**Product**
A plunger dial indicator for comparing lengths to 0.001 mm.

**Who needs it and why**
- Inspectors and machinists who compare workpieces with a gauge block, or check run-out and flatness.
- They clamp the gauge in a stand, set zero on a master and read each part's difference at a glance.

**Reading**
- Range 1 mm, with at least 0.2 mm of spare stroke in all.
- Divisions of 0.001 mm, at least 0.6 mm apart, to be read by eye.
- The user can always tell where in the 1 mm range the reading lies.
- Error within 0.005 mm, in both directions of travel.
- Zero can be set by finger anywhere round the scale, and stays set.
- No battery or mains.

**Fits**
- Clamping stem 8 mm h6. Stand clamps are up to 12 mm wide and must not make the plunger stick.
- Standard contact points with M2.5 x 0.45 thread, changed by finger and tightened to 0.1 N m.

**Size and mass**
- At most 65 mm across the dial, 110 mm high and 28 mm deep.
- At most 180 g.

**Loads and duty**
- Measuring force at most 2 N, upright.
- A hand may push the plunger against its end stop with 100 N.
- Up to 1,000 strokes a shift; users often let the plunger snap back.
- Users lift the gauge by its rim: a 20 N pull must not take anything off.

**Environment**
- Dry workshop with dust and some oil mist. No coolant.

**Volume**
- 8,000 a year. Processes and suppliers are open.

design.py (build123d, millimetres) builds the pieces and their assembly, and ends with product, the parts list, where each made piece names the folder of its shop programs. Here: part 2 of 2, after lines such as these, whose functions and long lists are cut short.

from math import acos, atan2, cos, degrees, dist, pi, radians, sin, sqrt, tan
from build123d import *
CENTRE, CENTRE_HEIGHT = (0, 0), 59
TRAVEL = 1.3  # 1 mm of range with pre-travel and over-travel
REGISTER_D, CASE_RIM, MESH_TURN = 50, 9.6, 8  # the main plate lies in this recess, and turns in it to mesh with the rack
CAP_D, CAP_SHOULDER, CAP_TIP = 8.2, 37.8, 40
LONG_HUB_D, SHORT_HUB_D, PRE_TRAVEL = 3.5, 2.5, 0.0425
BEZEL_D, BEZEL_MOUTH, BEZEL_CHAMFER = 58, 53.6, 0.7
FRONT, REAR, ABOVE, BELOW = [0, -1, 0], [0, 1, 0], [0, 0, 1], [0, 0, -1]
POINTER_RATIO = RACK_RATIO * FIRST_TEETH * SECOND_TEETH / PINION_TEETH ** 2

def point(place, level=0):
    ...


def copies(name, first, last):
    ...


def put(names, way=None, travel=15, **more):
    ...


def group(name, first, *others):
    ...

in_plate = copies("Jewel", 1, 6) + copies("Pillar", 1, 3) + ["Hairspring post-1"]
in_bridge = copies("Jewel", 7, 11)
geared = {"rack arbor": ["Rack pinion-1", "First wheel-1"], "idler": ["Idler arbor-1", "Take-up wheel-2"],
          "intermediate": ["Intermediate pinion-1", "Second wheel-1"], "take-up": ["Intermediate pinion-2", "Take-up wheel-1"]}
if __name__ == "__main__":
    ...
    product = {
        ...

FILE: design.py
        "order": [
            put("Case-1"),
            put("Stem-1", BELOW),
            put("Guide bush-1", ABOVE),  # both lands are then lapped in line
            put("Spindle-1", BELOW, 85),
            put("Top screw-1", ABOVE),
            group("contact", "Contact point-1", put("Contact ball-1", BELOW)),
            put("@contact", BELOW),
            put(copies("Spring pin", 1, 2), REAR),  # the spindle lies on a vee anvil, through the open front
            put("Slotted guide-1", REAR),
            put(copies("Guide screw", 1, 2), REAR),
            put("Guide pin-1", path=[[-3.9, 0, 0], [0, 0, 4], [0, 15, 0]]),  # into the slot's open end, then screwed home
            group("bridge", "Train bridge-1", put(in_bridge, FRONT), put(copies("Pillar", 4, 5), REAR)),
            group("bracket", "Pinion bracket-1", put("Jewel-12", FRONT)),
            *[group(name, arbor, put(wheel, FRONT)) for name, (arbor, wheel) in geared.items()],
            group("hairspring", "Collet-1", put("Hairspring-1", in_place="threaded")),
            group("counter", "Counter pinion-1", put("@hairspring", FRONT)),
            group("movement", "Main plate-1", put(in_plate, REAR),
                  *[put(name, REAR) for name in ("Centre pinion-1", "@take-up", "@intermediate", "@counter", "@idler", "@rack arbor", "@bridge")],
                  put(copies("Bridge screw", 1, 3), REAR), put("@bracket", REAR), put(copies("Bridge screw", 4, 5), REAR)),
            put("@movement", FRONT, 20, turn={"at": point(CENTRE), "axis": FRONT, "angle": MESH_TURN}),  # pre-wound and locked
            put(copies("Plate screw", 1, 4), REAR, 20),
            put("Return spring-1", REAR),
            put("Inner dial-1", FRONT),
            put(copies("Dial screw", 1, 2), FRONT),
            group("short pointer", "Short pointer-1", put("Short hub-1", FRONT, 2)),
            put("@short pointer", FRONT),
            put("Bezel retainer-1", in_place="opened"),
            put("Bezel-1", FRONT),
            put("Scale ring-1", FRONT),
            group("long pointer", "Long pointer-1", put("Long hub-1", FRONT, 2)),
            put("@long pointer", FRONT),  # on an anvil that passes through the spindle
            put("Crystal-1", FRONT),
            put("Crystal ring-1", FRONT),
            put("Back cover-1", REAR),
            put(copies("Back screw", 1, 4), REAR),
            put("Cap-1", ABOVE),
        ],
        "show": [
            {"move": {"spindle": 0.1}, "seconds": 1},
            {"move": {"bezel": (0.1 - PRE_TRAVEL) * POINTER_RATIO}, "seconds": 1},
            {"move": {"spindle": 1.1}, "seconds": 2.5},
            {"move": {"spindle": 0, "bezel": 0}, "seconds": 2},
        ],
        "stands": False,
        "mounted": ["Stem-1"],
        "spec": {
            "size": [BEZEL_D, None, CENTRE_HEIGHT + CAP_TIP],
            "mates": [["Spindle-1", "M2.5"]],
            "work": [{"drive": "spindle", "by": "finger", "out": "pointer", "travel": TRAVEL * 1800}],
            "loads": [{"joint": "spindle", "newtons": 100}],  # a hand pushes the spindle against its stop
        },
    }
